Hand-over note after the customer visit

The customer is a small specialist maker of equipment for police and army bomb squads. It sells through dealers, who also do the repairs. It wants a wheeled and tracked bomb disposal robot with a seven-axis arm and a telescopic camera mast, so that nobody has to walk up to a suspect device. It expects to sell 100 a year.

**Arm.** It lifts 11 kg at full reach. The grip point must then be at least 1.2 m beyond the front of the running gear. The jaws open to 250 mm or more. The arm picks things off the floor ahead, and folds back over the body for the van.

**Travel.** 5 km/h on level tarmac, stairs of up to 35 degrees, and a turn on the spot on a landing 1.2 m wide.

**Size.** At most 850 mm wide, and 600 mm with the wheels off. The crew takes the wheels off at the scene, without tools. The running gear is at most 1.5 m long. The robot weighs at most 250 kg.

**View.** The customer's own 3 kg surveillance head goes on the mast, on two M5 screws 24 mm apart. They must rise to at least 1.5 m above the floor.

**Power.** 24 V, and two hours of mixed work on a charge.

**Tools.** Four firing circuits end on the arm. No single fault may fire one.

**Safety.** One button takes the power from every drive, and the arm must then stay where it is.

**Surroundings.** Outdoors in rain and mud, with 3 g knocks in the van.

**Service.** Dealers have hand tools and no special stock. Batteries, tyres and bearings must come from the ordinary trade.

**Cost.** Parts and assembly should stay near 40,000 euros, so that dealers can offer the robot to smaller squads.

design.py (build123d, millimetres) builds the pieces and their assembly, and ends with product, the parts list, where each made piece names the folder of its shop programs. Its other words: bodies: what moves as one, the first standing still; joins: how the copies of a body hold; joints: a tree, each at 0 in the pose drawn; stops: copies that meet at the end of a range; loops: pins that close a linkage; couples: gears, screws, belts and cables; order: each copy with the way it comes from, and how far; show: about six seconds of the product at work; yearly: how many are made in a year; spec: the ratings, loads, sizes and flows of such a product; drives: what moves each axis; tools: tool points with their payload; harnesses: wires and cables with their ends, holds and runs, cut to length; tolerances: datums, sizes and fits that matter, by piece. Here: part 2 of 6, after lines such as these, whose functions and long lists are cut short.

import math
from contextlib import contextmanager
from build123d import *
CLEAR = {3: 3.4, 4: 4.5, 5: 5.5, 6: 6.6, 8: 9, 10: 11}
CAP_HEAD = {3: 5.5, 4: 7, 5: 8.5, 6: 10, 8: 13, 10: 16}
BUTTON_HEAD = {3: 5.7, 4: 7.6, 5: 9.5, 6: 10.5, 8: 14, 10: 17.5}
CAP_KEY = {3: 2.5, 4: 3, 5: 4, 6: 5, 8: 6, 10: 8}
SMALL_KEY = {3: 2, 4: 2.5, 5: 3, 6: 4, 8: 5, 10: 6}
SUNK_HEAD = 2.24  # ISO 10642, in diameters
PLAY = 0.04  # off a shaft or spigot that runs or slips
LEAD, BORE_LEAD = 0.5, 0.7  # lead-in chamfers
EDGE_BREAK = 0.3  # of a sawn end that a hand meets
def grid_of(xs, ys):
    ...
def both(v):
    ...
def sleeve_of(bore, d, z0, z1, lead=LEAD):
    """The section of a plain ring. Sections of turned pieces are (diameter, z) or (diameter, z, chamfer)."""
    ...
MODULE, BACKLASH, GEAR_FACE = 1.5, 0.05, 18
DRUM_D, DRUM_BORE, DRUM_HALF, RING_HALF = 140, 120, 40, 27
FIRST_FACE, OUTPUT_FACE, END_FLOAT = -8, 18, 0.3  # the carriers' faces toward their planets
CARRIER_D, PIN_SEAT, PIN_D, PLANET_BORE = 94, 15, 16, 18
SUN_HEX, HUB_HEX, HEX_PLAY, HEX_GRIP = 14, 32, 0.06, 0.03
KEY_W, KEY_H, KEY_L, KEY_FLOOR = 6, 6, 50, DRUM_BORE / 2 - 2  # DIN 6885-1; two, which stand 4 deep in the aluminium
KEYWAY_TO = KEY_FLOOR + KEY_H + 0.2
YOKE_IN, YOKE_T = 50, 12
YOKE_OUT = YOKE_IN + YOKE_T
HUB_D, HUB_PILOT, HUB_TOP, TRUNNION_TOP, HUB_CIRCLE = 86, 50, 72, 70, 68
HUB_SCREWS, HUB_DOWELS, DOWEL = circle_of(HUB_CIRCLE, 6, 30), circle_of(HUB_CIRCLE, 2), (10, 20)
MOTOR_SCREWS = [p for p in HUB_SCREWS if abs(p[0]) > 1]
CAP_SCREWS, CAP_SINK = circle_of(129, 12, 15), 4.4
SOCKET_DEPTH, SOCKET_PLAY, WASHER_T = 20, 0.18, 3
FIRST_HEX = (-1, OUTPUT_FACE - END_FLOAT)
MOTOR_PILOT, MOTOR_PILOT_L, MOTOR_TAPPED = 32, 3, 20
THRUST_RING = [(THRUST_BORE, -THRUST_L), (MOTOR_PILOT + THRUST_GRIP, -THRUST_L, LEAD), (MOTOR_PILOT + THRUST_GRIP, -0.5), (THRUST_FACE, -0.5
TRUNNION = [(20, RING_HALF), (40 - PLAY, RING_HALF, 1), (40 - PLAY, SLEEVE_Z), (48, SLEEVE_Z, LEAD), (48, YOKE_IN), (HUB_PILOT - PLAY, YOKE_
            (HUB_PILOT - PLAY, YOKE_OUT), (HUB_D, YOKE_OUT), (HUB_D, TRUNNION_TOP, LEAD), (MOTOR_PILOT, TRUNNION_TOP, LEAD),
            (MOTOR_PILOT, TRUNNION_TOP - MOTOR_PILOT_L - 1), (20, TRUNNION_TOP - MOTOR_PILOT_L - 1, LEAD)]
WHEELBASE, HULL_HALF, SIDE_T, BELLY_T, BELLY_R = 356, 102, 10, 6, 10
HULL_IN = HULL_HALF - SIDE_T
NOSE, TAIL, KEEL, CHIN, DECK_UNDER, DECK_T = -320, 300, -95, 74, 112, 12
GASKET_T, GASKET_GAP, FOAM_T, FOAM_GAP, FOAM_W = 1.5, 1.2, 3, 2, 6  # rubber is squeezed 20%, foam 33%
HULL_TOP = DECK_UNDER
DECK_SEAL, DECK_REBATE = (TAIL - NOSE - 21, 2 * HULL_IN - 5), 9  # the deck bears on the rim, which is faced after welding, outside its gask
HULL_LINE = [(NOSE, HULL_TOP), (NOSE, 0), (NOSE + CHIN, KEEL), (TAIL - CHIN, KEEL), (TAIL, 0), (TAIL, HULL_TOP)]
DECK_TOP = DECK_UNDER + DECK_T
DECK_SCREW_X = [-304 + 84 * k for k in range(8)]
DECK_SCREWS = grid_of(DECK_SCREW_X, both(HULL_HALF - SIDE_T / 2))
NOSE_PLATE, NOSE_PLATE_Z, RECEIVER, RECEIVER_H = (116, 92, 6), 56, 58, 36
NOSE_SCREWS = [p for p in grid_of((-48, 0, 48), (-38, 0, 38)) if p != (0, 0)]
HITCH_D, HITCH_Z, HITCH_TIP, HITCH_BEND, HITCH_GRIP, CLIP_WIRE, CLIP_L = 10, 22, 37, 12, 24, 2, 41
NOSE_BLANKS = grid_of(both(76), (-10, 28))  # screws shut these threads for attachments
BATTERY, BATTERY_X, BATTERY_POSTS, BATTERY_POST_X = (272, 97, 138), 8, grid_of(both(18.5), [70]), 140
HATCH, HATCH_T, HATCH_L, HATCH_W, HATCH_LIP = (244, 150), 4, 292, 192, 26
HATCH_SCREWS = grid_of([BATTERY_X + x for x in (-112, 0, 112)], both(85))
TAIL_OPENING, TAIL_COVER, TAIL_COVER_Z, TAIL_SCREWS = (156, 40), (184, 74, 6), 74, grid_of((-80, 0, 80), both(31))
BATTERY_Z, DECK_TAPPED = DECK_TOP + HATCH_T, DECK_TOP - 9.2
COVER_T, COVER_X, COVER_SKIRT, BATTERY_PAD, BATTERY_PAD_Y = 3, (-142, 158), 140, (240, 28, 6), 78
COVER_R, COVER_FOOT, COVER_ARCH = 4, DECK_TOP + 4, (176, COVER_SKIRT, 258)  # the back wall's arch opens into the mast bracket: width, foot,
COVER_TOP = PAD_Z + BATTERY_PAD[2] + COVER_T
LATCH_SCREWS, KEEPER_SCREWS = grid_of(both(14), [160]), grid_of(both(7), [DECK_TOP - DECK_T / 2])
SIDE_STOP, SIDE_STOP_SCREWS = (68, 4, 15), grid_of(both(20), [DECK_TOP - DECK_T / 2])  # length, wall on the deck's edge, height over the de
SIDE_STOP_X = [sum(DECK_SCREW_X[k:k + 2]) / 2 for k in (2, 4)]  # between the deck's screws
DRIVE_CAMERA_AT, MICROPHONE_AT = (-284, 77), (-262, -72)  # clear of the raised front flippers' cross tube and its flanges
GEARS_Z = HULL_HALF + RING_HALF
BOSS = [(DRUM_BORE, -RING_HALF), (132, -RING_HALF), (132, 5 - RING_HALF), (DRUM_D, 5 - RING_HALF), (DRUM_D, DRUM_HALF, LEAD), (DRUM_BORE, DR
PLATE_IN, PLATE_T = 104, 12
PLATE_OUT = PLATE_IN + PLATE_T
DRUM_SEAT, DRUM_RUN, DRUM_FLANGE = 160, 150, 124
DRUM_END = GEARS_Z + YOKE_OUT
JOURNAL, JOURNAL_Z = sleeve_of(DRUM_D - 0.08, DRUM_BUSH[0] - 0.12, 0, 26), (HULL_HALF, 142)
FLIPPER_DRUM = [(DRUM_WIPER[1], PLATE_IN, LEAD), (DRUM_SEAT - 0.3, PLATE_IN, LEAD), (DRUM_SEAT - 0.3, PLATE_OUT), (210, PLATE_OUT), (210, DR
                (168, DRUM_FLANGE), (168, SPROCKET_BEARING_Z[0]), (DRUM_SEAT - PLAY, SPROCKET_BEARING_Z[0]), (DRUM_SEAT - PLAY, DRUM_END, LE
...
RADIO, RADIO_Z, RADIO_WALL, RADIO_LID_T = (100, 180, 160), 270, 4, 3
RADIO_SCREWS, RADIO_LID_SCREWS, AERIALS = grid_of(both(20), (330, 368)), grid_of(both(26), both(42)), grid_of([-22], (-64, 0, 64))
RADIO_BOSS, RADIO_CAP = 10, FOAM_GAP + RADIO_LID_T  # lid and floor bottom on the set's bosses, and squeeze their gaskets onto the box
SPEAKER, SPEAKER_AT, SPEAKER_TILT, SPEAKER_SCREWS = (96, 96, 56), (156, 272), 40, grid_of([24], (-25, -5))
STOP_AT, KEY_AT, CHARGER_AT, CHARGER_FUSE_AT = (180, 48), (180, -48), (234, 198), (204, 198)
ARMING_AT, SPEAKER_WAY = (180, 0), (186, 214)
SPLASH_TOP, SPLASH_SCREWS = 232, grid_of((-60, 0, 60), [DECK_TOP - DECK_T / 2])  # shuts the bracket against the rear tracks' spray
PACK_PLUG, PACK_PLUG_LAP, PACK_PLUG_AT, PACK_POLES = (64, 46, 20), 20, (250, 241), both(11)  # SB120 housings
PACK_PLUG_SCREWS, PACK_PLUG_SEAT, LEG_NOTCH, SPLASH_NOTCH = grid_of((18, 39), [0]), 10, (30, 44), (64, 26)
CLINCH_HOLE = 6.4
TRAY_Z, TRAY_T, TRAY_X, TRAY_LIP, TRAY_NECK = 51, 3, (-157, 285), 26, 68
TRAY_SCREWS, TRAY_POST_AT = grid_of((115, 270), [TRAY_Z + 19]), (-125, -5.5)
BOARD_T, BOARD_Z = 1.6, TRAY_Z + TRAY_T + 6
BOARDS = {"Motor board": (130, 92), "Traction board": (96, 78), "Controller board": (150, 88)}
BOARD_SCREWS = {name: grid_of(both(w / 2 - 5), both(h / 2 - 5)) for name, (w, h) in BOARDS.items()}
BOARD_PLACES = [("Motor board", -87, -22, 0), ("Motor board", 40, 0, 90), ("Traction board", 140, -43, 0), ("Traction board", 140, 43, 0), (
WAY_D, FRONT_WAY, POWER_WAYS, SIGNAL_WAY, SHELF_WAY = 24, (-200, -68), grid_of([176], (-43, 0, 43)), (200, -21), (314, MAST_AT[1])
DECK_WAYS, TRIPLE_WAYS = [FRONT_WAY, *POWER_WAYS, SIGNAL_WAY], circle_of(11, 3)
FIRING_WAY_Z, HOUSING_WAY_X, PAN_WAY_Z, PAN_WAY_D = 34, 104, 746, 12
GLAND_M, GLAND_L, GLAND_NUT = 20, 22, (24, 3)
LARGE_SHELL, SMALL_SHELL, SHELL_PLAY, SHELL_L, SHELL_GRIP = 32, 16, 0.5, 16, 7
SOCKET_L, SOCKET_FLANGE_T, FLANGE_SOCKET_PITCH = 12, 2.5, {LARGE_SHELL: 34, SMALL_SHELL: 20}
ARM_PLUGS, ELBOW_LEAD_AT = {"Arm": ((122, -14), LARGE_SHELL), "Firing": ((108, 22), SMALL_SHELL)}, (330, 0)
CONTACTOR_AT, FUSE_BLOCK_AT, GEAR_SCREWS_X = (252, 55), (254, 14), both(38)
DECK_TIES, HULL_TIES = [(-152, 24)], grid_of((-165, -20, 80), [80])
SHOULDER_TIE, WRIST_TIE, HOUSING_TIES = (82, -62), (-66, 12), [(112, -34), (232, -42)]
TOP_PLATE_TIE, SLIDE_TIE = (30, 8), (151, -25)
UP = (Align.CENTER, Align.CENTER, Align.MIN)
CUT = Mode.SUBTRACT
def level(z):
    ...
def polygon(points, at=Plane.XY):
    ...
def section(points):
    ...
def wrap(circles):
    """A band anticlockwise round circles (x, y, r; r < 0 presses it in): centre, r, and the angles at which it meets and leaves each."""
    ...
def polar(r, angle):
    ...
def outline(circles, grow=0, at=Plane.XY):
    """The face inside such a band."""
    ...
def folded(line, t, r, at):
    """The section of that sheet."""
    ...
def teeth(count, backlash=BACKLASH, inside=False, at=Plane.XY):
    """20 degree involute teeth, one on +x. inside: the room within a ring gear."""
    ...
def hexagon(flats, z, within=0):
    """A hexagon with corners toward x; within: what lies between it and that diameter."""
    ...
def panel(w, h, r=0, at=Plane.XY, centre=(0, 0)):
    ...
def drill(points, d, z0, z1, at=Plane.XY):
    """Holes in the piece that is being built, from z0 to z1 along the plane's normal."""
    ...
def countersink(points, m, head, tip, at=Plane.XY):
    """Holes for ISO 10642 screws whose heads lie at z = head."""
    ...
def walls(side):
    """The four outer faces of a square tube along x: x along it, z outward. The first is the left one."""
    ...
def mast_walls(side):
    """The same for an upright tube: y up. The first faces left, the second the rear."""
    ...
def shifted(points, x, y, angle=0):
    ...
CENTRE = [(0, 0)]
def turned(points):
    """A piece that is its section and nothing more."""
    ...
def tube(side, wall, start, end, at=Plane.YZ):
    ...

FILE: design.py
def make_trunnion():
    with BuildPart() as trunnion:
        revolve(section(TRUNNION), Axis.Z)
        drill(MOTOR_SCREWS, CLEAR[8], YOKE_OUT, TRUNNION_TOP)
    return trunnion.part


# From the gearmotor's face to the carrier
INPUT_SHAFTS = {"Arm": (-TRUNNION_TOP, FIRST_FACE), "Flipper": (HULL_IN - GEARS_Z, FIRST_FACE), "Track": (HULL_IN - GEARS_Z, OUTPUT_FACE)}


def make_input_shaft(kind):
    motor, carrier = INPUT_SHAFTS[kind]
    with BuildPart() as shaft:
        extrude(hexagon(SUN_HEX, motor - SOCKET_DEPTH + 0.5), carrier - motor + SOCKET_DEPTH - 1)
    return shaft.part


def make_arm_input_shaft():
    return make_input_shaft("Arm")


def make_flipper_input_shaft():
    return make_input_shaft("Flipper")


def make_track_input_shaft():
    return make_input_shaft("Track")


SUN_SPACER = [(16.3, END_FLOAT - RING_HALF, LEAD), (24, END_FLOAT - RING_HALF, LEAD), (24, FIRST_FACE), (CARRIER_D, FIRST_FACE, LEAD), (CARRIER_D, FIRST_HEX[0], LEAD),
              (16.3, FIRST_HEX[0], LEAD)]


def make_sun_spacer():
    """In a single stage it keeps sun and planets in place, as the first carrier does in a double one."""
    return turned(SUN_SPACER)


def make_thrust_ring():
    """Pressed flush into the hull side, in front of the gearmotor's pilot: the gears' inboard stop."""
    return turned(THRUST_RING)


# ================================================================ Hull
def make_hull_side():
    """z outward. The gearmotors are screwed on from outside, through the bosses."""
    with BuildPart() as side:
        with BuildSketch() as sketch:
            add(polygon(HULL_LINE))
            fillet(sketch.vertices().filter_by(lambda v: v.Y < HULL_TOP - 1), BELLY_R + BELLY_T)
        extrude(amount=SIDE_T)
        for x in both(WHEELBASE / 2):
            drill([(x, 0)], MOTOR_PILOT, 0, SIDE_T)
            countersink(shifted(MOTOR_SCREWS, x, 0), 8, SIDE_T, 0)
        drill(SKID_SCREWS, 8, 0, SIDE_T)
        drill(shifted(POST_SCREWS, *POST_AT), 6, 0, SIDE_T)
        drill(TRAY_SCREWS + HULL_TIES, 4, 0, SIDE_T)
        drill(grid_of(DECK_SCREW_X, [SIDE_T / 2]), 5, -HULL_TOP, 17 - HULL_TOP, Plane.XZ)
    return side.part


def make_mirrored_hull_side():
    plain = make_hull_side()
    with BuildPart() as side:
        mirror(plain, Plane.YZ)
    return side.part


BELLY_FOLD = (HULL_LINE, BELLY_T, BELLY_R, Plane.XZ)
NOSE_FACE = Plane((NOSE, 0, NOSE_PLATE_Z), x_dir=(0, -1, 0), z_dir=(-1, 0, 0))
TAIL_FACE = Plane((TAIL, 0, TAIL_COVER_Z), x_dir=(0, 1, 0), z_dir=(1, 0, 0))


def make_hull_belly():
    with BuildPart() as belly:
        extrude(folded(*BELLY_FOLD), HULL_IN, both=True)
        drill(NOSE_SCREWS + NOSE_BLANKS, 5, 0, -BELLY_T, NOSE_FACE)
        extrude(panel(*TAIL_OPENING, 4, TAIL_FACE), -BELLY_T, mode=CUT)
        drill(TAIL_SCREWS, 4, 0, -BELLY_T, TAIL_FACE)
        drill([TRAY_POST_AT], 5, KEEL, KEEL + BELLY_T)
    return belly.part


def seat_round(opening, r, at=Plane.XY, centre=(0, 0), wide=FOAM_W):
    """The outline of a gasket's seat round an opening."""
    return panel(opening[0] + 2 * wide, opening[1] + 2 * wide, r + wide, at, centre)


def make_foam_gasket(opening, r):
    """Closed-cell EPDM, self-adhesive."""
    with BuildPart() as gasket:
        extrude(seat_round(opening, r, wide=FOAM_W - 0.5), FOAM_T)
        extrude(panel(*opening, r), FOAM_T, mode=CUT)
    return gasket.part


def make_tail_cover():
    """The controller board's plugs are reached behind it."""
    w, h, t = TAIL_COVER
    with BuildPart() as cover:
        extrude(panel(w, h, 5), t)
        extrude(seat_round(TAIL_OPENING, 4), FOAM_GAP, mode=CUT)
        drill(TAIL_SCREWS, CLEAR[4], 0, t)
        drill(CENTRE, 4, FOAM_GAP, t)
    return cover.part


def make_tail_gasket():
    return make_foam_gasket(TAIL_OPENING, 4)


def make_axle_boss():
    with BuildPart() as boss:
        revolve(section(BOSS), Axis.Z)
        extrude(panel(2 * KEYWAY_TO, KEY_W + PLAY), DRUM_HALF, both=True, mode=CUT)
        drill(CAP_SCREWS, 4, DRUM_HALF - 11, DRUM_HALF)
    return boss.part


def make_nose_plate():
    """Carries the square receiver for a tow hitch, which pulls on the cross pin."""
    w, h, t = NOSE_PLATE
    with BuildPart() as plate:
        extrude(panel(w, h, 6), t)
        extrude(panel(RECEIVER, RECEIVER, 14), RECEIVER_H)
        extrude(panel(RECEIVER - 16, RECEIVER - 16, 8, level(3)), RECEIVER_H, mode=CUT)
        drill(NOSE_SCREWS, CLEAR[5], 0, t)
        drill([(0, HITCH_Z)], CLEAR[HITCH_D], *both(RECEIVER), Plane.YZ)
    return plate.part


DECK_MIDDLE = ((TAIL + NOSE) / 2, 0)


def make_deck():
    edge_screws = KEEPER_SCREWS + [p for x in SIDE_STOP_X for p in shifted(SIDE_STOP_SCREWS, x, 0)]
    with BuildPart() as deck:
        extrude(panel(TAIL - NOSE, 2 * HULL_HALF, 3, level(DECK_UNDER), DECK_MIDDLE), DECK_T)
        with BuildSketch(level(DECK_UNDER)):
            add(seat_round(DECK_SEAL, 1, centre=DECK_MIDDLE, wide=DECK_REBATE))
            add(panel(*DECK_SEAL, 1, centre=DECK_MIDDLE), mode=CUT)
        extrude(amount=FOAM_GAP, mode=CUT)
        extrude(panel(*HATCH, 12, level(DECK_UNDER), (BATTERY_X, 0)), DECK_T, mode=CUT)
        extrude(seat_round(HATCH, 12, level(DECK_TOP), (BATTERY_X, 0)), -FOAM_GAP, mode=CUT)
        for points, d in (([(TORSO_X, 0)], COLUMN_PILOT), (shifted(COLUMN_SCREWS, TORSO_X, 0), CLEAR[6]), (DECK_WAYS, WAY_D)):
            drill(points, d, DECK_UNDER, DECK_TOP)
        for points, d in ((HATCH_SCREWS + DECK_TIES + [MICROPHONE_AT], 4), (shifted(grid_of([0], CAMERA_SCREWS), *DRIVE_CAMERA_AT), 4), ([MAST_AT], 6),
                          *((shifted(grid_of(GEAR_SCREWS_X, [0]), *at), 4) for at in (CONTACTOR_AT, FUSE_BLOCK_AT))):
            drill(points, d, DECK_TAPPED, DECK_TOP)  # blind and flat-bottomed, so that no rain gets in
        drill(BRACKET_SCREWS, 5, BRACKET_TAPPED, DECK_TOP)
        for side in both(1):
            drill(edge_screws, 4, side * HULL_HALF, side * (HULL_HALF - 10), Plane.XZ)
        drill(SPLASH_SCREWS, 4, TAIL - 10, TAIL, Plane.YZ)
        countersink(DECK_SCREWS, 5, DECK_TOP, DECK_UNDER)
        countersink(shifted(SLEW_SCREWS, TORSO_X, 0), 8, DECK_TOP, DECK_UNDER)
    return deck.part


def make_deck_gasket():
    """Closed-cell EPDM, self-adhesive."""
    with BuildPart() as gasket:
        extrude(seat_round(DECK_SEAL, 1, centre=DECK_MIDDLE, wide=DECK_REBATE - 0.5), FOAM_T)
        extrude(seat_round(DECK_SEAL, 1, centre=DECK_MIDDLE, wide=0.5), FOAM_T, mode=CUT)
        drill(DECK_SCREWS, 5, 0, FOAM_T)
    return gasket.part


HATCH_ENDS = [BATTERY_X + x for x in both(HATCH_L / 2)]
HATCH_FOLD = ([(HATCH_ENDS[0], DECK_TOP + HATCH_LIP), (HATCH_ENDS[0], DECK_TOP), (HATCH_ENDS[1], DECK_TOP), (HATCH_ENDS[1], DECK_TOP + HATCH_LIP)], HATCH_T, 5, Plane.XZ)


def make_hatch():
    """The lid over the boards is the batteries' tray."""
    with BuildPart() as hatch:
        extrude(folded(*HATCH_FOLD), HATCH_W / 2, both=True)
        countersink(HATCH_SCREWS, 4, BATTERY_Z, DECK_TOP)
    return hatch.part


def make_hatch_gasket():
    return make_foam_gasket(HATCH, 12)


COVER_FOLD = ([(HULL_HALF, COVER_SKIRT), (HULL_HALF, COVER_TOP), (-HULL_HALF, COVER_TOP), (-HULL_HALF, COVER_SKIRT)], COVER_T, COVER_R, Plane.YZ.offset(COVER_X[0]))


def make_battery_cover():
    with BuildPart() as cover:
        extrude(folded(*COVER_FOLD), COVER_X[1] - COVER_X[0], dir=(1, 0, 0))
        drill(LATCH_SCREWS, 3, *both(HULL_HALF), Plane.XZ)
    return cover.part


def make_cover_wall(foot):
    """It fills one end of the battery cover."""
    top = COVER_TOP - COVER_T
    with BuildPart() as wall:
        extrude(panel(2 * (HULL_HALF - COVER_T), top - foot, COVER_R, centre=(0, (top + foot) / 2)), COVER_T)
    return wall.part


def make_battery_cover_front():
    return make_cover_wall(COVER_FOOT)


def make_battery_cover_back():
    """An arch over the posts and their leads."""
    w, foot, top = COVER_ARCH
    with BuildPart() as wall:
        add(make_cover_wall(foot))
        extrude(panel(w, 2 * (top - foot), 10, centre=(0, foot)), COVER_T, mode=CUT)
    return wall.part


def make_battery_pad():
    with BuildPart() as pad:
        extrude(panel(*BATTERY_PAD[:2], 5), BATTERY_PAD[2])
    return pad.part


def make_battery_stop():
    """z outward from the deck's edge. Four of them take the pack's side loads off the cover and its latches."""
    (length, t, h), inner = SIDE_STOP, BATTERY[1] + 0.5 - HULL_HALF
    top = DECK_TOP + h
    with BuildPart() as stop:
        extrude(polygon([(DECK_UNDER, 0), (DECK_TOP, 0), (DECK_TOP, inner), (top, inner), (top, t), (DECK_UNDER, t)], Plane.YZ), length / 2, both=True)
        drill(SIDE_STOP_SCREWS, CLEAR[4], 0, t)
    return stop.part


TRAY_FOLD = ([(-HULL_IN, TRAY_Z + TRAY_LIP), (-HULL_IN, TRAY_Z), (HULL_IN, TRAY_Z), (HULL_IN, TRAY_Z + TRAY_LIP)], TRAY_T, 4, Plane.YZ.offset(TRAY_X[0]))


def make_board_tray():
    with BuildPart() as tray:
        extrude(folded(*TRAY_FOLD), TRAY_X[1] - TRAY_X[0], dir=(1, 0, 0))
        with BuildSketch(level(TRAY_Z - 1)):  # ways for the motors' leads, and room for the torso motor
            with Locations(*grid_of([-110], both(TRAY_NECK + 20))):
                RectangleRounded(400, 40, 5)
            with Locations((-120, 64)):
                RectangleRounded(200, 80, 5)
        extrude(amount=TRAY_LIP + 2, mode=CUT)
        drill(TRAY_SCREWS, CLEAR[4], *both(HULL_IN), Plane.XZ)
        drill([TRAY_POST_AT], CLEAR[5], TRAY_Z, TRAY_Z + TRAY_T)
        for name, x, y, angle in BOARD_PLACES:
            drill(shifted(BOARD_SCREWS[name], x, y, angle), 3, TRAY_Z, TRAY_Z + TRAY_T)
    return tray.part


def make_board(name):
    with BuildPart() as board:
        extrude(panel(*BOARDS[name]), BOARD_T)
        drill(BOARD_SCREWS[name], 3.2, 0, BOARD_T)
    return board.part


def make_motor_board():
    return make_board("Motor board")


def make_traction_board():
    return make_board("Traction board")


def make_controller_board():
    return make_board("Controller board")


# ================================================================ Flippers and tracks
def make_journal_sleeve():
    return turned(JOURNAL)


def make_flipper_drum():
    with BuildPart() as drum:
        revolve(section(FLIPPER_DRUM), Axis.Z)
        drill(DRUM_SCREWS, 6, PLATE_OUT, DRUM_FLANGE)
        drill(HUB_SCREWS, 8, DRUM_END - YOKE_T, DRUM_END)
        drill(HUB_DOWELS, DOWEL[0], DRUM_END - YOKE_T, DRUM_END)
        drill(RETAINER_SCREWS, 5, DRUM_END - YOKE_T, DRUM_END)
    return drum.part


def make_bearing_retainer():
    with BuildPart() as ring:
        Cylinder(RETAINER[1] / 2, RETAINER[2], align=UP)
        drill(CENTRE, RETAINER[0], 0, RETAINER[2])
        drill(RETAINER_SCREWS, CLEAR[5], 0, RETAINER[2])
    return ring.part


def nut_way(at, travel=0, plane=Plane.XY):
    """The outline of the hole or slot in which a T-nut can't turn."""
    return panel(NUT_FLATS + NUT_PLAY, NUT_D + NUT_PLAY + travel, 3.5, plane, at)


def make_flipper_plate():
    slot, inside = (IDLER_AT[0], IDLER_AT[1] + SLOT_MIDDLE), level(PLATE_IN)
    with BuildPart() as plate:
        extrude(outline([(0, 0, 100), *((x, y, AXLE_FLANGE / 2) for x, y in ROLLERS_AT), (*END_WHEEL_AT, 48), (156, 114, -60)], at=inside), PLATE_T, dir=(0, 0, 1))
        extrude(panel(*POST[:2], 6, inside, slot), PLATE_T)  # the idler's ear
        drill(CENTRE, DRUM_SEAT, PLATE_IN, PLATE_OUT)
        drill([END_WHEEL_AT], 20, PLATE_IN, PLATE_OUT)
        drill(shifted(CROSS_SCREWS, *CROSS_TUBE_AT), 6, PLATE_IN, PLATE_OUT)
        countersink(DRUM_SCREWS, 6, PLATE_IN, PLATE_OUT)
        for at, travel in ((slot, SLOT_TRAVEL), *((at, 0) for at in ROLLERS_AT)):
            extrude(nut_way(at, travel, inside), PLATE_T, mode=CUT)
            extrude(panel(NUT_FLANGE + 1, NUT_FLANGE + 1 + travel, NUT_FLANGE / 2, inside, at), NUT_FLANGE_T, mode=CUT)
        drill([(slot[0], PLATE_OUT - JACK_SINK)], 5, -slot[1], -slot[1] - POST[1] / 2, Plane.XZ)
    return plate.part


def make_mirrored_flipper_plate():
    plain = make_flipper_plate()
    with BuildPart() as plate:
        mirror(plain, Plane.XZ)
    return plate.part


def make_double_sprocket():
    with BuildPart() as sprocket:
        revolve(section(SPROCKET), Axis.Z)
        for floor, face in zip(SPROCKET_RIB, (GUIDE_FLANGE_Z[0], SPROCKET_OUT)):
            with BuildSketch(level(floor)):
                with PolarLocations(SPROCKET_R + NOTCH_R, SPROCKET_TEETH):
                    SlotCenterToCenter(2 * NOTCH_R, 2 * NOTCH_R)
            extrude(amount=face - floor, mode=CUT)
        drill(SPROCKET_HOLES, 17, SPROCKET_IN, SPROCKET_OUT)
        drill(SPROCKET_SCREWS, 6, SPROCKET_OUT - 17, SPROCKET_OUT)
    return sprocket.part


def make_sprocket_cover():
    with BuildPart() as disc:
        with BuildSketch(level(SPROCKET_OUT)):
            Circle(DISC_D / 2)
        extrude(amount=DISC_T)
        drill(CENTRE, STUB_SEAT, SPROCKET_OUT, DISC_OUT)
        countersink(STUB_SCREWS, 6, SPROCKET_OUT, DISC_OUT)
        drill(DRIVE_PINS, DRIVE_PIN[0] + 0.3, SPROCKET_OUT, DISC_OUT)
        countersink(SPROCKET_SCREWS, 6, DISC_OUT, SPROCKET_OUT)
        countersink(HUB_SCREWS, 8, DISC_OUT, SPROCKET_OUT)
    return disc.part


def make_end_wheel():
    (hub, rim, depth), half = WHEEL_RECESS, END_WHEEL_HALF
    with BuildPart() as wheel:
        revolve(section(END_WHEEL), Axis.Z)
        with BuildSketch(level(half - depth), level(-half)):
            Circle(rim / 2)
            Circle(hub / 2, mode=CUT)
        extrude(amount=depth, mode=CUT)
        with BuildSketch() as windows:  # dirt leaves the groove through these
            with PolarLocations(0, WINDOWS):
                Polygon(*WINDOW, align=None)
            fillet(windows.vertices(), WINDOW_R)
        extrude(amount=half, both=True, mode=CUT)
    return wheel.part


def make_roller():
    return turned(ROLLER)


def make_idler():
    return turned(IDLER)


def make_roller_axle():
    return turned(ROLLER_AXLE)


def make_axle_nut():
    with BuildPart() as nut:
        revolve(section(AXLE_NUT), Axis.Z)
        with Locations(*((x, 0, NUT_FLANGE_T - PLATE_T) for x in both((NUT_FLATS + NUT_D) / 2))):
            Box(NUT_D, NUT_D, PLATE_T, align=UP, mode=CUT)
        drill(CENTRE, 10, *both(PLATE_T))
    return nut.part


def make_end_axle():
    with BuildPart() as axle:
        revolve(section(END_AXLE), Axis.Z)
        drill(CENTRE, 10, -PLATE_T, 12)
    return axle.part


def make_idler_post():
    """Carries the main track's idler; its T-nut goes in through the window."""
    w, h, t = POST
    wall = t - PLATE_T + NUT_FLANGE_T
    with BuildPart() as post:
        extrude(panel(w, h, 3), t)
        extrude(panel(*POST_WINDOW, 5.5, Plane.YZ, (0, wall - POST_WINDOW[1] / 2)), w, both=True, mode=CUT)
        extrude(nut_way((0, 0), SLOT_TRAVEL, level(wall)), PLATE_T, mode=CUT)
        drill(POST_SCREWS, CLEAR[6], 0, t)
        drill(POST_SCREWS, 11, POST_SEAT, t)
        drill([(0, t - JACK_SINK)], 5, 0, -h / 2, Plane.XZ)
    return post.part

def make_track_skid():
    (length, w), end = SKID_GUIDE, SKID_LINE[4][0]
    wall = [(-end, SKID_MOUTH / 2), (-length / 2, w / 2), (length / 2, w / 2), (end, SKID_MOUTH / 2)]
    groove = wall + shifted(wall, 0, 0, 180)
    with BuildPart() as skid:
        with BuildSketch() as sketch:
            add(polygon(SKID_LINE))
            fillet(sketch.vertices(), 6)
        extrude(amount=SKID_T)
        extrude(polygon(shifted(groove, 0, SKID_T / 2), Plane.XZ.offset(-SKID_FLOOR)), 2 * LUG_R, dir=(0, -1, 0), mode=CUT)
        drill(SKID_SCREWS, 16.5, 0, SKID_T)
    return skid.part


def make_skid_post():
    """Its nose passes through the skid, so that the screw clamps metal."""
    return turned(SKID_POST)


def make_cross_tube():
    return turned(sleeve_of(*CROSS_TUBE[:2], *both(CROSS_TUBE[2] / 2), 0))


def make_cross_tube_flange():
    with BuildPart() as flange:
        revolve(section(CROSS_FLANGE), Axis.Z)
        drill(CROSS_SCREWS, CLEAR[6], 0, 10)
    return flange.part


BACK_BEND = -(IDLER_R + CLEAT_H + BELT_T)  # the idler bears on the cleats
FLIPPER_LOOP = [(0, 0, SPROCKET_R), (*END_WHEEL_AT, END_WHEEL_R), (*IDLER_AT, BACK_BEND)]
MAIN_LOOP = [(-WHEELBASE / 2, 0, SPROCKET_R), (WHEELBASE / 2, 0, SPROCKET_R), (*MAIN_IDLER_AT, BACK_BEND)]
FLIPPER_TRACK, MAIN_TRACK = (FLIPPER_LOOP, 180 + SPROCKET_PHASE), (MAIN_LOOP, 180 - LOWEST_NOTCH)


def cleats_of(loop, notch):
    """The places of a track's cleats on its cords, x outward: all at one pitch, from the notch at that angle on the first sprocket."""
    arcs, spans, places, run = wrap([(x, y, r + CORD_AT) for x, y, r in loop]), [], [], 0
    for (c, r, a, b), (c1, r1, a1, _) in zip(arcs, arcs[1:] + arcs[:1]):
        spans.append((run, c, r, a, b))
        run += (b - a) * r + (c1 + polar(r1, a1) - c - polar(r, b)).length
    assert abs(run - TRACK_LUGS * TRACK_PITCH) < 0.2
    first = (math.radians(notch) - arcs[0][2]) % math.tau * arcs[0][1]
    for s in ((first + k * TRACK_PITCH) % run for k in range(TRACK_LUGS)):
        start, c, r, a, b = [span for span in spans if span[0] <= s][-1]
        beyond = max(s - start - (b - a) * r, 0)
        angle = a + (s - start - beyond) / r
        places.append(Pos(c + polar(r, angle) + polar(beyond, angle + math.pi / 2)) * Rot(0, 0, math.degrees(angle)))
    return places


def make_track_cords(loop, notch):
    """An endless woven belt; the rubber keys through it at each cleat."""
    with BuildPart() as belt:
        extrude(outline(loop, CORD_AT + CORD_T / 2), TRACK_W / 2, both=True)
        extrude(outline(loop, CORD_AT - CORD_T / 2), TRACK_W / 2, both=True, mode=CUT)
        with Locations(*(place * Plane.YZ.location for place in cleats_of(loop, notch))):
            Box(CORD_HOLE, CORD_HOLE, BELT_T, mode=CUT)
    return belt.part


def make_track(loop, notch):
    """Cleats outside and drive lugs inside, moulded over the cords."""
    top, cleats, cords = BELT_T + CLEAT_H - CORD_AT, cleats_of(loop, notch), make_track_cords(loop, notch)
    with BuildPart() as track:
        extrude(outline(loop, BELT_T), TRACK_W / 2, both=True)
        with BuildSketch():
            with Locations(*cleats):
                Polygon((-1, -CLEAT_L / 2 - 2), (top, 2 - CLEAT_L / 2), (top, CLEAT_L / 2 - 2), (-1, CLEAT_L / 2 + 2), align=None)
        extrude(amount=TRACK_W / 2, both=True)
        extrude(outline(loop), TRACK_W / 2, both=True, mode=CUT)
        with Locations(*(place * Pos(-CORD_AT, 0) for place in cleats)):
            Cylinder(LUG_R, LUG_W)
        add(cords, mode=CUT)
    return track.part


def make_flipper_track():
    return make_track(*FLIPPER_TRACK)


def make_main_track():
    return make_track(*MAIN_TRACK)


# ================================================================ Wheels
def make_spindle_nut():
    with BuildPart() as nut:
        revolve(section(SPINDLE_NUT), Axis.Z)
        drill(CENTRE, SPINDLE_M, STUB_END - STUB_TAPPED, STUB_END)
        drill(STUB_SCREWS, 6, DISC_OUT, DISC_OUT + 16)
    return nut.part


def make_spindle():
    """Screwed home by hand; the release pin then drops into one of four holes and locks it."""
    with BuildPart() as spindle:
        revolve(section(SPINDLE), Axis.Z)
        for angle in range(0, 360, 90):
            drill([(0, RELEASE_Z)], RELEASE_D + 0.5, 7, SPINDLE_D, Plane.YZ.rotated((0, 0, angle)))
        drill(KNOB_FLUTES, 14, HUB_END, KNOB_END)
    return spindle.part


def make_wheel_hub():
    with BuildPart() as hub:
        revolve(section(WHEEL_HUB), Axis.Z)
        drill(RIM_SCREWS, 8, HUB_FLANGE - 12, HUB_FLANGE)
        drill(DRIVE_PINS, DRIVE_PIN[0], DISC_OUT, DISC_OUT + 12)
        drill([(0, RELEASE_Z)], 10, 0, HUB_NOSE, Plane.YZ)
    return hub.part


# ================================================================ Torso and arm
def make_torso_column():
    with BuildPart() as column:
        revolve(section(COLUMN), Axis.Z)
        drill(COLUMN_SCREWS, 6, DECK_TOP, DECK_TOP + 18)
    return column.part


def make_torso_shaft():
    with BuildPart() as shaft:
        revolve(section(TORSO_SHAFT), Axis.Z)
        extrude(hexagon(HUB_HEX, TORSO_HEX[0], 44), TORSO_HEX[1] - TORSO_HEX[0], mode=CUT)
        drill(BLOCK_SCREWS, 8, COLUMN_TOP, BLOCK_Z)
    return shaft.part


def make_torso_block():
    w, across, h = BLOCK
    with BuildPart() as block:
        Box(w, across, h, align=UP)
        drill(CENTRE, BLOCK_BORE, 0, h)
        drill(BLOCK_SCREWS, CLEAR[8], 0, h)
        drill(BLOCK_SCREWS, 14, 12, h)
        for side in both(1):
            for x in BLOCK_SIDE_X:
                drill([(x, h / 2)], 10, side * YOKE_IN, side * (YOKE_IN - (29 if x else 25)), Plane.XZ)
            drill(grid_of(BLOCK_SIDE_X[::2], [h / 2]), FITTED_D, side * YOKE_IN, side * (YOKE_IN - 9), Plane.XZ)
    return block.part


def make_yoke_plate(circles, feet, motor, ties):
    with BuildPart() as plate:
        extrude(outline(circles), YOKE_T, dir=(0, 0, 1))
        drill(CENTRE, HUB_PILOT, 0, YOKE_T)
        drill(shifted(HUB_SCREWS, 0, 0, motor), 8, 0, YOKE_T)
        drill(shifted(HUB_DOWELS, 0, 0, motor), DOWEL[0], 0, YOKE_T)
        for foot in feet:
            drill([foot], FITTED_D if foot in FITTED_FEET else CLEAR[10], 0, YOKE_T)
        for tie in ties:
            drill([tie], 4, 0, YOKE_T)
    return plate.part


def make_shoulder_yoke_plate():
    return make_yoke_plate(SHOULDER_YOKE, SHOULDER_FEET, SHOULDER_MOTOR, [SHOULDER_TIE])


def make_elbow_yoke_plate():
    """On the right the end block shuts the harness's way."""
    plain = make_yoke_plate(ELBOW_YOKE, ELBOW_FEET, ELBOW_MOTOR, [])
    with BuildPart() as plate:
        add(plain)
        drill([ELBOW_WAY], WAY_D, 0, YOKE_T)
    return plate.part


def make_wrist_yoke_plate():
    return make_yoke_plate(WRIST_YOKE, WRIST_FEET, WRIST_MOTOR, [WRIST_TIE])


def make_joint_housing(offset=0):
    """The drum of a pitch joint, with the lug that its link is welded to."""
    with BuildPart() as housing:
        with BuildSketch() as sketch:
            Circle(DRUM_D / 2)
            with Locations((LUG_END / 2, offset)):
                Rectangle(LUG_END, ARM_TUBE)
            fillet(sketch.vertices().filter_by(lambda v: 1 < v.X < LUG_END - 1), 11)
        extrude(amount=DRUM_HALF, both=True)
        drill(CENTRE, DRUM_BORE, *both(DRUM_HALF))
        chamfer(housing.edges(Select.LAST).filter_by(GeomType.CIRCLE), BORE_LEAD)
        extrude(panel(2 * KEYWAY_TO, KEY_W + PLAY), DRUM_HALF, both=True, mode=CUT)
        for side in both(1):
            drill(CAP_SCREWS, 4, side * DRUM_HALF, side * (DRUM_HALF - 11))
    return housing.part


def make_shoulder_housing():
    return make_joint_housing(UPPER_OFFSET)


def flange_screws(shell):
    return grid_of(*[both(FLANGE_SOCKET_PITCH[shell] / 2)] * 2)


def make_upper_arm_tube():
    """The harness runs inside it, from two sockets by the shoulder to the elbow."""
    with BuildPart() as arm:
        add(tube(ARM_TUBE, ARM_WALL, LUG_END, UPPER_BLOCK_X))
        for at, shell in ARM_PLUGS.values():
            drill([at], shell - 2 + SHELL_PLAY, 0, -ARM_WALL, walls(ARM_TUBE)[0])
            drill(shifted(flange_screws(shell), *at), 3, 0, -ARM_WALL, walls(ARM_TUBE)[0])
        drill([ELBOW_LEAD_AT], PAN_WAY_D, 0, -ARM_WALL, walls(ARM_TUBE)[2])
        drill(shifted(REST_SCREWS, REST_X, 0), 5, 0, -ARM_WALL, walls(ARM_TUBE)[3])
    return arm.part


def make_arm_rest():
    """The folded forearm meets it just past the end of the elbow's range."""
    (t, w, h), (foot, foot_t) = REST, REST_FOOT
    with BuildPart() as rest:
        with BuildSketch(Plane.XZ) as sketch:
            with Locations((t / 2, 0)):
                Rectangle(t, h, align=(Align.MAX, Align.MIN))
                Rectangle(foot, foot_t, align=(Align.MAX, Align.MIN))
            fillet(sketch.vertices().sort_by_distance((-t / 2, foot_t))[0], 11)
        extrude(amount=w / 2, both=True)
        drill(REST_SCREWS, CLEAR[5], 0, foot_t)
    return rest.part


def make_rest_pad():
    with BuildPart() as pad:
        extrude(panel(*REST[:2], 2), REST_PAD_T)
    return pad.part


def make_forearm_tube():
    with BuildPart() as arm:
        add(tube(ARM_TUBE, ARM_WALL, LUG_END, FORE_BLOCK_X))
        drill(shifted(FIRING_SCREWS, FIRING_X, 0), 4, 0, -ARM_WALL, walls(ARM_TUBE)[0])
    return arm.part


def make_arm_end_block():
    with BuildPart() as block:
        extrude(panel(ARM_TUBE, 2 * YOKE_IN, at=Plane.YZ), END_BLOCK)
        drill(CENTRE, END_BLOCK_BORE, 0, END_WEB[0], Plane.YZ)
        drill(CENTRE, END_BLOCK_BORE, END_WEB[1], END_BLOCK, Plane.YZ)
        drill([END_WAY], END_WAY_D, 0, YOKE_IN)
        for side in both(1):
            drill(END_BLOCK_SCREWS, 10, side * YOKE_IN, side * (YOKE_IN - 24))
    return block.part


def make_firing_box():
    w, h, high = FIRING_BOX
    with BuildPart() as box:
        extrude(panel(w, h, 3), high)
        extrude(panel(w - 8, h - 8, 20, level(FIRING_FLOOR)), high, mode=CUT)
        drill(FIRING_SCREWS, CLEAR[4], 0, FIRING_FLOOR)
        drill(FIRING_LID_SCREWS, 4, high - 11, high)
        drill([(0, FIRING_WAY_Z)], GLAND_M + SHELL_PLAY, *both(w / 2), Plane.YZ)
    return box.part


def make_firing_box_gasket():
    w, h, _ = FIRING_BOX
    with BuildPart() as gasket:
        extrude(panel(w, h, 3), GASKET_T)
        extrude(panel(w - 10, h - 10, 19), GASKET_T, mode=CUT)
        drill(FIRING_LID_SCREWS, 4.2, 0, GASKET_T)
    return gasket.part


def make_firing_box_lid():
    with BuildPart() as lid:
        extrude(panel(*FIRING_BOX[:2], 3), FIRING_LID_T)
        drill(FIRING_LID_SCREWS, CLEAR[4], 0, FIRING_LID_T)
        drill(POSTS, POST_SHOULDER + 0.3, 0, FIRING_LID_T)
    return lid.part


# ================================================================ Extension and roll
HOUSING_TOP, NOSE_TOP = walls(HOUSING)[1], walls(NOSE_BLOCK)[1]  # up when the arm points ahead; y to the left


def make_housing_flange():
    with BuildPart() as flange:
        extrude(panel(HOUSING, HOUSING), FLANGE_T)
    return flange.part


def make_extension_housing():
    with BuildPart() as housing:
        add(tube(HOUSING, HOUSING_WALL, HOUSING_START, HOUSING_END))
        for wall in walls(HOUSING):
            countersink(grid_of(GUIDE_SCREWS_X, [0]), 4, 0, -HOUSING_WALL, wall)
        for wall in walls(HOUSING)[::2]:
            drill(shifted(MOUNT_SCREWS, MOUNT_X, 0), 4, 0, -HOUSING_WALL, wall)
        drill(shifted(grid_of([0], LUG_SCREWS), LUG_X[0], ACTUATOR_SIDE), 5, 0, -HOUSING_WALL, HOUSING_TOP)
        drill(HOUSING_TIES, 4, 0, -HOUSING_WALL, HOUSING_TOP)
        drill([(HOUSING_START + DRAIN_D, 0)], DRAIN_D, 0, -HOUSING_WALL, walls(HOUSING)[3])  # drain
        drill([(HOUSING_WAY_X, 0)], SMALL_SHELL + SHELL_PLAY, 0, -HOUSING_WALL, walls(HOUSING)[2])
    return housing.part


def make_slide_tube():
    with BuildPart() as slide:
        add(tube(SLIDE, SLIDE_WALL, SLIDE_START, HOUSING_END))
        for wall in walls(SLIDE):
            drill(grid_of(SLIDE_PADS_X, [0]), 12, 0, -SLIDE_WALL, wall)
            countersink(SLIDE_SCREWS, 4, 0, -SLIDE_WALL, wall)
        for wall in walls(SLIDE)[::2]:
            with BuildSketch(wall):
                with Locations(*SLIDE_FLUTES):
                    SlotOverall(*SLIDE_FLUTE[:2])
            extrude(amount=-SLIDE_FLUTE[2], mode=CUT)
    return slide.part


def make_slide_wiper():
    """Bonded into the housing's mouth"""
    bore = HOUSING - 2 * HOUSING_WALL
    with BuildPart() as wiper:
        extrude(panel(bore, bore), WIPER_T)
        extrude(panel(SLIDE - 0.4, SLIDE - 0.4), WIPER_T, mode=CUT)
    return wiper.part


def make_slide_pad():
    return turned(SLIDE_PAD)


def make_guide_pad():
    with BuildPart() as pad:
        extrude(panel(*GUIDE_PAD, 3, centre=(sum(GUIDE_SCREWS_X) / 2, 0)), PAD_T)
        drill(grid_of(GUIDE_SCREWS_X, [0]), 5, 0, PAD_T)
    return pad.part


def make_nose_block():
    with BuildPart() as block:
        spigot = SLIDE - 2 * SLIDE_WALL - 0.3
        extrude(panel(spigot, spigot, 2, Plane.YZ.offset(NOSE_START)), HOUSING_END - NOSE_START)
        extrude(panel(NOSE_BLOCK, NOSE_BLOCK, 3, Plane.YZ.offset(HOUSING_END)), NOSE_END - HOUSING_END)
        drill(CENTRE, 54, NOSE_START, NOSE_END, Plane.YZ)
        for x in (NOSE_START, NOSE_END - ROLL_BEARING[2]):
            drill(CENTRE, ROLL_SEAT, x, x + ROLL_BEARING[2], Plane.YZ)
        drill(ROLL_POSTS, 5, NOSE_START, NOSE_START + 10, Plane.YZ)
        for wall in walls(spigot):
            drill(SLIDE_SCREWS, 4, 0, -10, wall)
        drill(shifted(grid_of([0], LUG_SCREWS), LUG_X[1], ACTUATOR_SIDE), 5, 0, -13, NOSE_TOP)
        drill(shifted(grid_of([0], CAMERA_SCREWS), *ARM_CAMERA_AT), 4, 0, -10, NOSE_TOP)
        for wall in walls(NOSE_BLOCK)[::2]:
            drill([(NOSE_MIDDLE, 0)], NOSE_PORT, 0, -NOSE_BLOCK / 3, wall)
            drill(shifted(NOSE_COVER_SCREWS, NOSE_MIDDLE, 0), 3, 0, -7, wall)
    return block.part


def make_nose_cover():
    with BuildPart() as cover:
        extrude(panel(*NOSE_COVER[:2], 2), NOSE_COVER[2])
        drill(NOSE_COVER_SCREWS, CLEAR[3], 0, NOSE_COVER[2])
    return cover.part


def make_roll_spacer():
    return turned(ROLL_SPACER)


def make_accessory_mount():
    """Takes a disrupter clamp or an X-ray bracket."""
    w, h, t = MOUNT
    with BuildPart() as mount:
        extrude(panel(w, h, 2), t)
        extrude(panel(90, 20, 8, Plane.XZ, (0, 17)), h, both=True, mode=CUT)
        drill(MOUNT_SCREWS, CLEAR[4], 0, t)
        drill(MOUNT_SCREWS, 9, t - MOUNT_SINK, t)
        drill([MOUNT_SEAT], 32, t - 8, t)
        drill([MOUNT_SEAT], 12, 20, t)
        drill(shifted(MOUNT_THREADS, *MOUNT_SEAT), 5, t - 12, t)
    return mount.part


def make_actuator_lug():
    t, w, h = LUG
    with BuildPart() as lug:
        Box(t, w, h, align=UP)
        drill(grid_of([0], LUG_SCREWS), CLEAR[5], 0, h)
        drill([(0, ACTUATOR_HIGH - (HOUSING + NOSE_BLOCK) / 4)], 8.4, *both(t), Plane.YZ)
    return lug.part


def make_roll_shaft():
    with BuildPart() as shaft:
        revolve(section(ROLL_SHAFT), Axis.Z)
        drill(FLANGE_SCREWS, 5, NOSE_END, FLANGE_X)
        drill([(0, ROLL_PIN_X)], 4, -12, 12, Plane.YZ)
        with BuildSketch(Plane.YZ.offset(10.5)):  # window for the slip ring's leads
            with Locations((0, 378)):
                SlotOverall(32, 12, rotation=90)
        extrude(amount=12, mode=CUT)
    return shaft.part


def make_roll_motor_plate():
    with BuildPart() as plate:
        extrude(panel(70, 70, 4), ROLL_PLATE_T)
        extrude(panel(24, 18, 4, centre=(0, -35)), ROLL_PLATE_T, mode=CUT)
        drill(CENTRE, 20, 0, ROLL_PLATE_T)
        drill(ROLL_POSTS + ROLL_SCREWS, CLEAR[5], 0, ROLL_PLATE_T)
    return plate.part


def make_camera_case():
    """z is the line of sight; the screws run along y."""
    w, h, length = CAMERA
    with BuildPart() as case:
        extrude(panel(w, h, at=level(-CAMERA_BACK)), length)
        drill(CENTRE, CAMERA_BORE, -CAMERA_BACK, length - CAMERA_BACK)
        drill(grid_of(CAMERA_SCREWS, [0]), CLEAR[4], *both(h / 2), Plane.XZ)
        drill([(0, LAMP_SCREW_Z)], 5, *both(w / 2), Plane.YZ)
    return case.part


# ================================================================ Gripper
GRIP_SHAFTS = grid_of([GRIP_PIVOT[0]], both(GRIP_PIVOT[1]))
OUTER_PIVOTS = grid_of([GRIP_PIVOT[0] + LINK_STEP[0]], both(GRIP_PIVOT[1] + LINK_STEP[1]))


def make_gripper_body():
    length, w, t = GRIP_BODY
    with BuildPart() as body:
        extrude(panel(w, t, 2, Plane.YZ.offset(FLANGE_X)), length)
        extrude(panel(*GRIP_POCKET[:2], 10.5, Plane.YZ.offset(GRIP_FLOOR)), length, mode=CUT)
        drill(CENTRE, FLANGE_PILOT, FLANGE_X, FLANGE_X + 3, Plane.YZ)
        drill(CENTRE, GRIP_BUSH[1], FLANGE_X, GRIP_FLOOR, Plane.YZ)
        drill(CENTRE, GRIP_RECESS[0], GRIP_SEAT_X, GRIP_FLOOR, Plane.YZ)
        countersink(GRIP_MOTOR_SCREWS, 3, GRIP_SEAT_X, FLANGE_X, Plane.YZ)
        drill(FLANGE_SCREWS, CLEAR[5], FLANGE_X, GRIP_FRONT, Plane.YZ)
        drill(GRIP_LID_SCREWS, 4, GRIP_FRONT - 10, GRIP_FRONT, Plane.YZ)
        drill(GRIP_SHAFTS, GRIP_SEAT, *both(t / 2))
        for side in both(1):
            drill(OUTER_PIVOTS, 6, side * t / 2, side * (t / 2 - 14))
    return body.part


def make_gripper_lid():
    with BuildPart() as lid:
        extrude(panel(*GRIP_BODY[1:], 2), GRIP_LID_T)
        drill(GRIP_LID_SCREWS, CLEAR[4], 0, GRIP_LID_T)
        drill(FLANGE_SCREWS, CLEAR[5], 0, GRIP_LID_T)
        drill(CENTRE, GRIP_BUSH[1], 0, GRIP_BUSH[2] + 0.5)
    return lid.part


def make_finger_pinion():
    with BuildPart() as pinion:
        extrude(teeth(GRIP_TEETH, GRIP_BACKLASH), GEAR_FACE / 2, both=True)
        revolve(section(GRIP_PINION[:2] + GRIP_PINION[-2:]), Axis.Z)
        drill(CENTRE, GRIP_D, *both(GEAR_FACE))
        drill([(0, GRIP_PIN_Z)], GRIP_PIN[0], *both(GRIP_D), Plane.YZ)
    return pinion.part


def make_gripper_rack():
    """Teeth toward +x and -x; the gear room's walls keep it from turning."""
    slope = math.tan(math.radians(20))
    gap = [(RACK_HALF + h, s * (RACK_PITCH / 4 + GRIP_BACKLASH / 2 + h * slope)) for h, s in ((-1.25 * MODULE, -1), (MODULE, -1), (MODULE, 1), (-1.25 * MODULE, 1))]
    with BuildPart() as rack:
        extrude(panel(2 * (RACK_HALF + MODULE), RACK_T, at=level(RACK_Z[0])), RACK_Z[1] - RACK_Z[0])
        for side, z in grid_of(both(1), RACK_GAPS):
            extrude(polygon([(side * x, z + w) for x, w in gap], Plane.XZ), RACK_T, both=True, mode=CUT)
        drill(CENTRE, GRIP_NUT[0], *RACK_Z)
        drill(CENTRE, CIRCLIP_BORE, GRIP_NUT_Z[1], RACK_Z[1])
        drill(CENTRE, CIRCLIP_GROOVE, GRIP_NUT_Z[2], GRIP_NUT_Z[2] + CIRCLIP_SLOT)
    return rack.part


def make_gripper_shaft():
    with BuildPart() as shaft:
        revolve(section(GRIP_SHAFT), Axis.Z)
        for side in both(1):
            extrude(hexagon(LINK_HEX, side * LINK_Z, GRIP_SEAT), side * LINK_T, mode=CUT)
            drill(CENTRE, 5, side * 24, side * 36)
        drill([(0, GRIP_PIN_Z)], GRIP_PIN[0], *both(GRIP_D), Plane.YZ)
    return shaft.part


def make_gripper_link():
    with BuildPart() as link:
        with BuildSketch():
            with Locations((LINK_L / 2, 0)):
                SlotCenterToCenter(LINK_L, LINK_W)
        extrude(amount=LINK_T)
        drill([(0, 0), (LINK_L, 0)], LINK_BORE, 0, LINK_T)
    return link.part


def make_driven_link():
    with BuildPart() as link:
        add(make_gripper_link())
        extrude(hexagon(LINK_HEX + HEX_PLAY, 0), LINK_T, mode=CUT)
    return link.part


def make_finger():
    half = GRIP_BODY[2] / 2
    with BuildPart() as finger:
        with BuildSketch() as blade:
            add(polygon(FINGER_LINE))
            fillet(blade.vertices().filter_by(lambda v: 11 < v.X < JAW_X), 8)
        extrude(amount=FINGER_W / 2, both=True)
        for side, (left, corners) in grid_of(both(1), FINGER_RELIEFS):
            with BuildSketch(level(side * left / 2)) as relief:
                add(polygon(corners))
                fillet(relief.vertices().sort_by_distance(corners[1])[0], 8)
            extrude(amount=side * FINGER_W, mode=CUT)
        extrude(outline(FINGER_ROOT), half, both=True)
        for side in both(1):
            drill([(0, 0), LINK_STEP], 6, side * half, side * (half - 14))
        with Locations(*grid_of(FINGER_RIDGES, [FINGER_LINE[5][1]])):  # ridges for spreading things apart
            Box(5, 4, FINGER_W, mode=CUT)
    return finger.part


def make_waffle_pad(length, w, t):
    with BuildPart() as pad:
        extrude(panel(length, w, 2), t)
        with GridLocations(WAFFLE, WAFFLE, int(length / WAFFLE), int(w / WAFFLE)):
            Box(WAFFLE_HOLE, WAFFLE_HOLE, t, align=UP, mode=CUT)
    return pad.part


def make_jaw_pad():
    return make_waffle_pad(*JAW_PAD)


def make_vee_pad():
    return make_waffle_pad(*VEE_PAD)


# ================================================================ Mast and radio
BRACKET_FOOT = DECK_TOP + BRACKET_T
BRACKET_IN = BRACKET_HALF - BRACKET_T
BRACKET_FOLD = ([(BRACKET_IN, BRACKET_TOP - BRACKET_LIP), (BRACKET_IN, BRACKET_TOP), (-BRACKET_HALF, BRACKET_TOP), (-BRACKET_HALF, BRACKET_FOOT), (-HULL_HALF, BRACKET_FOOT)],
                BRACKET_T, 4, Plane.YZ.offset(BRACKET_X[0]))
LEG_FOLD = ([(HULL_HALF, BRACKET_FOOT), (BRACKET_HALF, BRACKET_FOOT), (BRACKET_HALF, BRACKET_TOP - 6)], *BRACKET_FOLD[1:])  # the right leg is screwed on
SHELF_FOLD = ([(SHELF_X[0], BRACKET_TOP), (SHELF_X[1], BRACKET_TOP), (SHELF_X[1], SHELF_TOP)], SHELF_T, 10, Plane.XZ.offset(-SHELF_Y[0]))


def bracket_foot():
    """Its holes, and notches over the deck's screws, so that the deck lifts off with the mast on it."""
    drill(BRACKET_SCREWS, 6.2, DECK_TOP, BRACKET_FOOT)
    for at in grid_of(DECK_SCREW_X[-2:], both(HULL_HALF)):
        extrude(panel(13, 23, 3, level(DECK_TOP), at), BRACKET_T, mode=CUT)


def make_mast_bracket():
    with BuildPart() as bracket:
        extrude(folded(*BRACKET_FOLD), BRACKET_X[1] - BRACKET_X[0], dir=(1, 0, 0))
        extrude(panel(58, 58, 1.5, level(BRACKET_TOP), MAST_AT), -BRACKET_T, mode=CUT)
        drill([STOP_AT, KEY_AT], 22.5, BRACKET_TOP - BRACKET_T, BRACKET_TOP)
        drill([ARMING_AT], 16.5, BRACKET_TOP - BRACKET_T, BRACKET_TOP)
        drill([SPEAKER_WAY], PAN_WAY_D, BRACKET_IN, BRACKET_HALF, Plane.XZ)
        drill(SHELF_SCREWS, CLINCH_HOLE, BRACKET_TOP - BRACKET_T, BRACKET_TOP)
        bracket_foot()
        drill(shifted(SPEAKER_SCREWS, *SPEAKER_AT), CLEAR[5], BRACKET_IN, BRACKET_HALF, Plane.XZ)
        drill(LEG_SCREWS, CLINCH_HOLE, 0, -BRACKET_IN, Plane.XZ)
    return bracket.part

def make_bracket_leg():
    with BuildPart() as leg:
        extrude(folded(*LEG_FOLD), BRACKET_X[1] - BRACKET_X[0], dir=(1, 0, 0))
        bracket_foot()
        drill(LEG_SCREWS, CLEAR[5], 0, -BRACKET_HALF, Plane.XZ)
        drill([CHARGER_AT, CHARGER_FUSE_AT], 16.5, 0, -BRACKET_HALF, Plane.XZ)
        drill(shifted(PACK_PLUG_SCREWS, *PACK_PLUG_AT), CLINCH_HOLE, 0, -BRACKET_HALF, Plane.XZ)
        extrude(panel(2 * LEG_NOTCH[0], LEG_NOTCH[1], 8, Plane.XZ, (BRACKET_X[0], PACK_PLUG_AT[1] - 2)), -BRACKET_HALF, mode=CUT)
    return leg.part


def make_splash_plate():
    with BuildPart() as plate:
        extrude(panel(2 * BRACKET_HALF, SPLASH_TOP - DECK_UNDER, 3, centre=(0, (SPLASH_TOP + DECK_UNDER) / 2)), BRACKET_T)
        drill(SPLASH_SCREWS, CLEAR[4], 0, BRACKET_T)
        extrude(panel(SPLASH_NOTCH[0], 2 * SPLASH_NOTCH[1], 8, centre=(SPLASH_NOTCH[0] / 2 + 4, SPLASH_TOP)), BRACKET_T, mode=CUT)
    return plate.part


def make_radio_shelf():
    """Steadies the mast and carries the radio."""
    with BuildPart() as shelf:
        extrude(folded(*SHELF_FOLD), SHELF_Y[1] - SHELF_Y[0], dir=(0, 1, 0))
        side = MAST_TUBES[0][0] + TUBE_PLAY
        extrude(panel(side, side, at=level(BRACKET_TOP), centre=MAST_AT), SHELF_T, mode=CUT)
        drill(SHELF_SCREWS, CLEAR[5], BRACKET_TOP, SHELF_Z)
        drill([SHELF_WAY], WAY_D, BRACKET_TOP, SHELF_Z)
        countersink(shifted([MAST_AT], 0, -MAST_ACTUATOR_Y), 6, BRACKET_TOP, SHELF_Z)
        drill(RADIO_SCREWS, CLEAR[4], SHELF_X[1] - SHELF_T, SHELF_X[1], Plane.YZ)
    return shelf.part


def make_mast_foot():
    """The outer tube stands over it."""
    side = MAST_TUBES[0][0] - 2 * MAST_WALL - TUBE_PLAY
    with BuildPart() as foot:
        extrude(panel(side, side, 4), MAST_FOOT_T)
        drill(CENTRE, CLEAR[6], 0, MAST_FOOT_T)
    return foot.part


def make_mast_tube(k):
    side, foot, top = MAST_TUBES[k]
    with BuildPart() as post:
        add(tube(side, MAST_WALL, foot, top, Plane.XY))
        for wall in mast_walls(side):
            drill(grid_of([0], MAST_PADS_IN[k] + MAST_PADS_OUT[k]), 10, 0, -MAST_WALL, wall)
    return post.part


def make_outer_mast_tube():
    return make_mast_tube(0)


def make_middle_mast_tube():
    """Its top end lies open in the collar."""
    with BuildPart() as post:
        add(make_mast_tube(1))
        chamfer(post.edges().group_by(Axis.Z)[-1], EDGE_BREAK)
    return post.part


def make_inner_mast_tube():
    with BuildPart() as post:
        add(make_mast_tube(2))
        drill([(0, PAN_WAY_Z)], PAN_WAY_D, 0, -MAST_WALL, mast_walls(MAST_TUBES[2][0])[1])
    return post.part


def make_mast_pad():
    return turned(MAST_PAD)


def socket_for(side):
    """A square seat with its corners relieved."""
    with BuildSketch() as sketch:
        Rectangle(side + TUBE_PLAY, side + TUBE_PLAY)
        with GridLocations(side - 6, side - 6, 2, 2):
            Circle(5.5)
    return sketch.sketch


def make_mast_collar():
    w, across, h = COLLAR
    with BuildPart() as collar:
        extrude(panel(w, w, 6), h)
        extrude(panel(42, across, 12), h)
        fillet(collar.edges().filter_by(Axis.Z).filter_by(lambda e: abs(abs(e.center().X) - 21) + abs(abs(e.center().Y) - w / 2) < 0.1), 5.5)
        extrude(socket_for(MAST_TUBES[1][0]), h, mode=CUT)
        drill([(0, -MAST_ACTUATOR_Y)], CLEAR[6], 0, h)
        drill([(0, MAST_ACTUATOR_Y)], ACTUATOR_TUBE + 0.2, 0, h)
        drill([(0, h / 2), (MAST_ACTUATOR_Y, h / 2)], 6, *both(w / 2), Plane.YZ)
    return collar.part


def make_mast_top_plate():
    w, across, t = TOP_PLATE
    with BuildPart() as plate:
        extrude(panel(w, across, 6), t)
        extrude(socket_for(MAST_TUBES[2][0]), MAST_TUBES[2][2] - TOP_PLATE_Z, mode=CUT)
        drill(CENTRE, 11, 0, t)
        countersink(PAN_SCREWS, 3, t, 0)
        drill([(0, MAST_ACTUATOR_Y)], CLEAR[6], 0, t)
        drill([HEAD_SOCKET_AT], SMALL_SHELL, 0, t)
        drill([TOP_PLATE_TIE], 4, w / 2 - 9, w / 2, Plane.YZ)
        drill([(0, 5.5)], 6, *both(w / 2), Plane.YZ)
    return plate.part


def make_pan_yoke():
    w, across, h = PAN_YOKE
    with BuildPart() as yoke:
        Box(w, across, PAN_BASE, align=UP)
        with Locations((0, (PAN_WALL - across) / 2)):
            Box(w, PAN_WALL, h, align=UP)
        drill(CENTRE, 8, 0, PAN_BASE)
        drill([(0, 10)], 6, 0, w / 2, Plane.YZ)
        drill(HEAD_SCREWS, 5, across / 2 - PAN_WALL, across / 2, Plane.XZ)
    return yoke.part


def make_radio_box():
    w, across, h = RADIO
    with BuildPart() as box:
        with BuildSketch():
            Rectangle(w, across)
            Rectangle(w - 2 * RADIO_WALL, across - 2 * RADIO_WALL, mode=CUT)
        extrude(amount=h)
        drill(shifted(RADIO_SCREWS, 0, -RADIO_Z), CLEAR[4], -w / 2, RADIO_WALL - w / 2, Plane.YZ)
    return box.part


def make_radio_lid(sockets=AERIALS):
    with BuildPart() as lid:
        extrude(panel(*RADIO[:2], 2), RADIO_LID_T)
        drill(RADIO_LID_SCREWS, CLEAR[5], 0, RADIO_LID_T)
        drill(sockets, 16.5, 0, RADIO_LID_T)
    return lid.part


def make_radio_gasket():
    """It seals round the sockets too."""
    with BuildPart() as gasket:
        extrude(panel(*RADIO[:2], 2), FOAM_T)
        drill(RADIO_LID_SCREWS, RADIO_BOSS - 0.5, 0, FOAM_T)
        drill(AERIALS, 15.5, 0, FOAM_T)
    return gasket.part


def make_radio_floor():
    return make_radio_lid(AERIALS[1:2])


# ================================================================ Bought parts
def make_screw(kind, m, length):
    """ISO 4762, 7380 or 10642; the shank points to -z."""
    tip = [(0, -length), (m, -length, m / 10)]
    with BuildPart() as screw:
        if kind == "Cap":
            top, key = m, CAP_KEY[m]
            revolve(section(tip + [(m, 0), (CAP_HEAD[m], 0), (CAP_HEAD[m], top, m / 10), (0, top)]), Axis.Z)
        elif kind == "Button":
            top, key, d = 0.55 * m, SMALL_KEY[m], BUTTON_HEAD[m]
            revolve(section(tip + [(m, 0), (d, 0), (d, 0.2 * top), (0.82 * d, 0.65 * top), (0.5 * d, top), (0, top)]), Axis.Z)
        elif kind == "Set":
            top, key = 0, m / 2
            revolve(section(tip + [(m, 0), (0, 0)]), Axis.Z)
        else:
            top, key = 0, SMALL_KEY[m]
            revolve(section(tip + [(m, (1 - SUNK_HEAD) * m / 2), (SUNK_HEAD * m, 0), (0, 0)]), Axis.Z)
        extrude(hexagon(key, top), -0.42 * m, mode=CUT)
    return screw.part


def make_sleeve(bore, d, length):
    """A plain bush, spacer, washer or seal, on z = 0."""
    return turned(sleeve_of(bore, d, 0, length, 0))
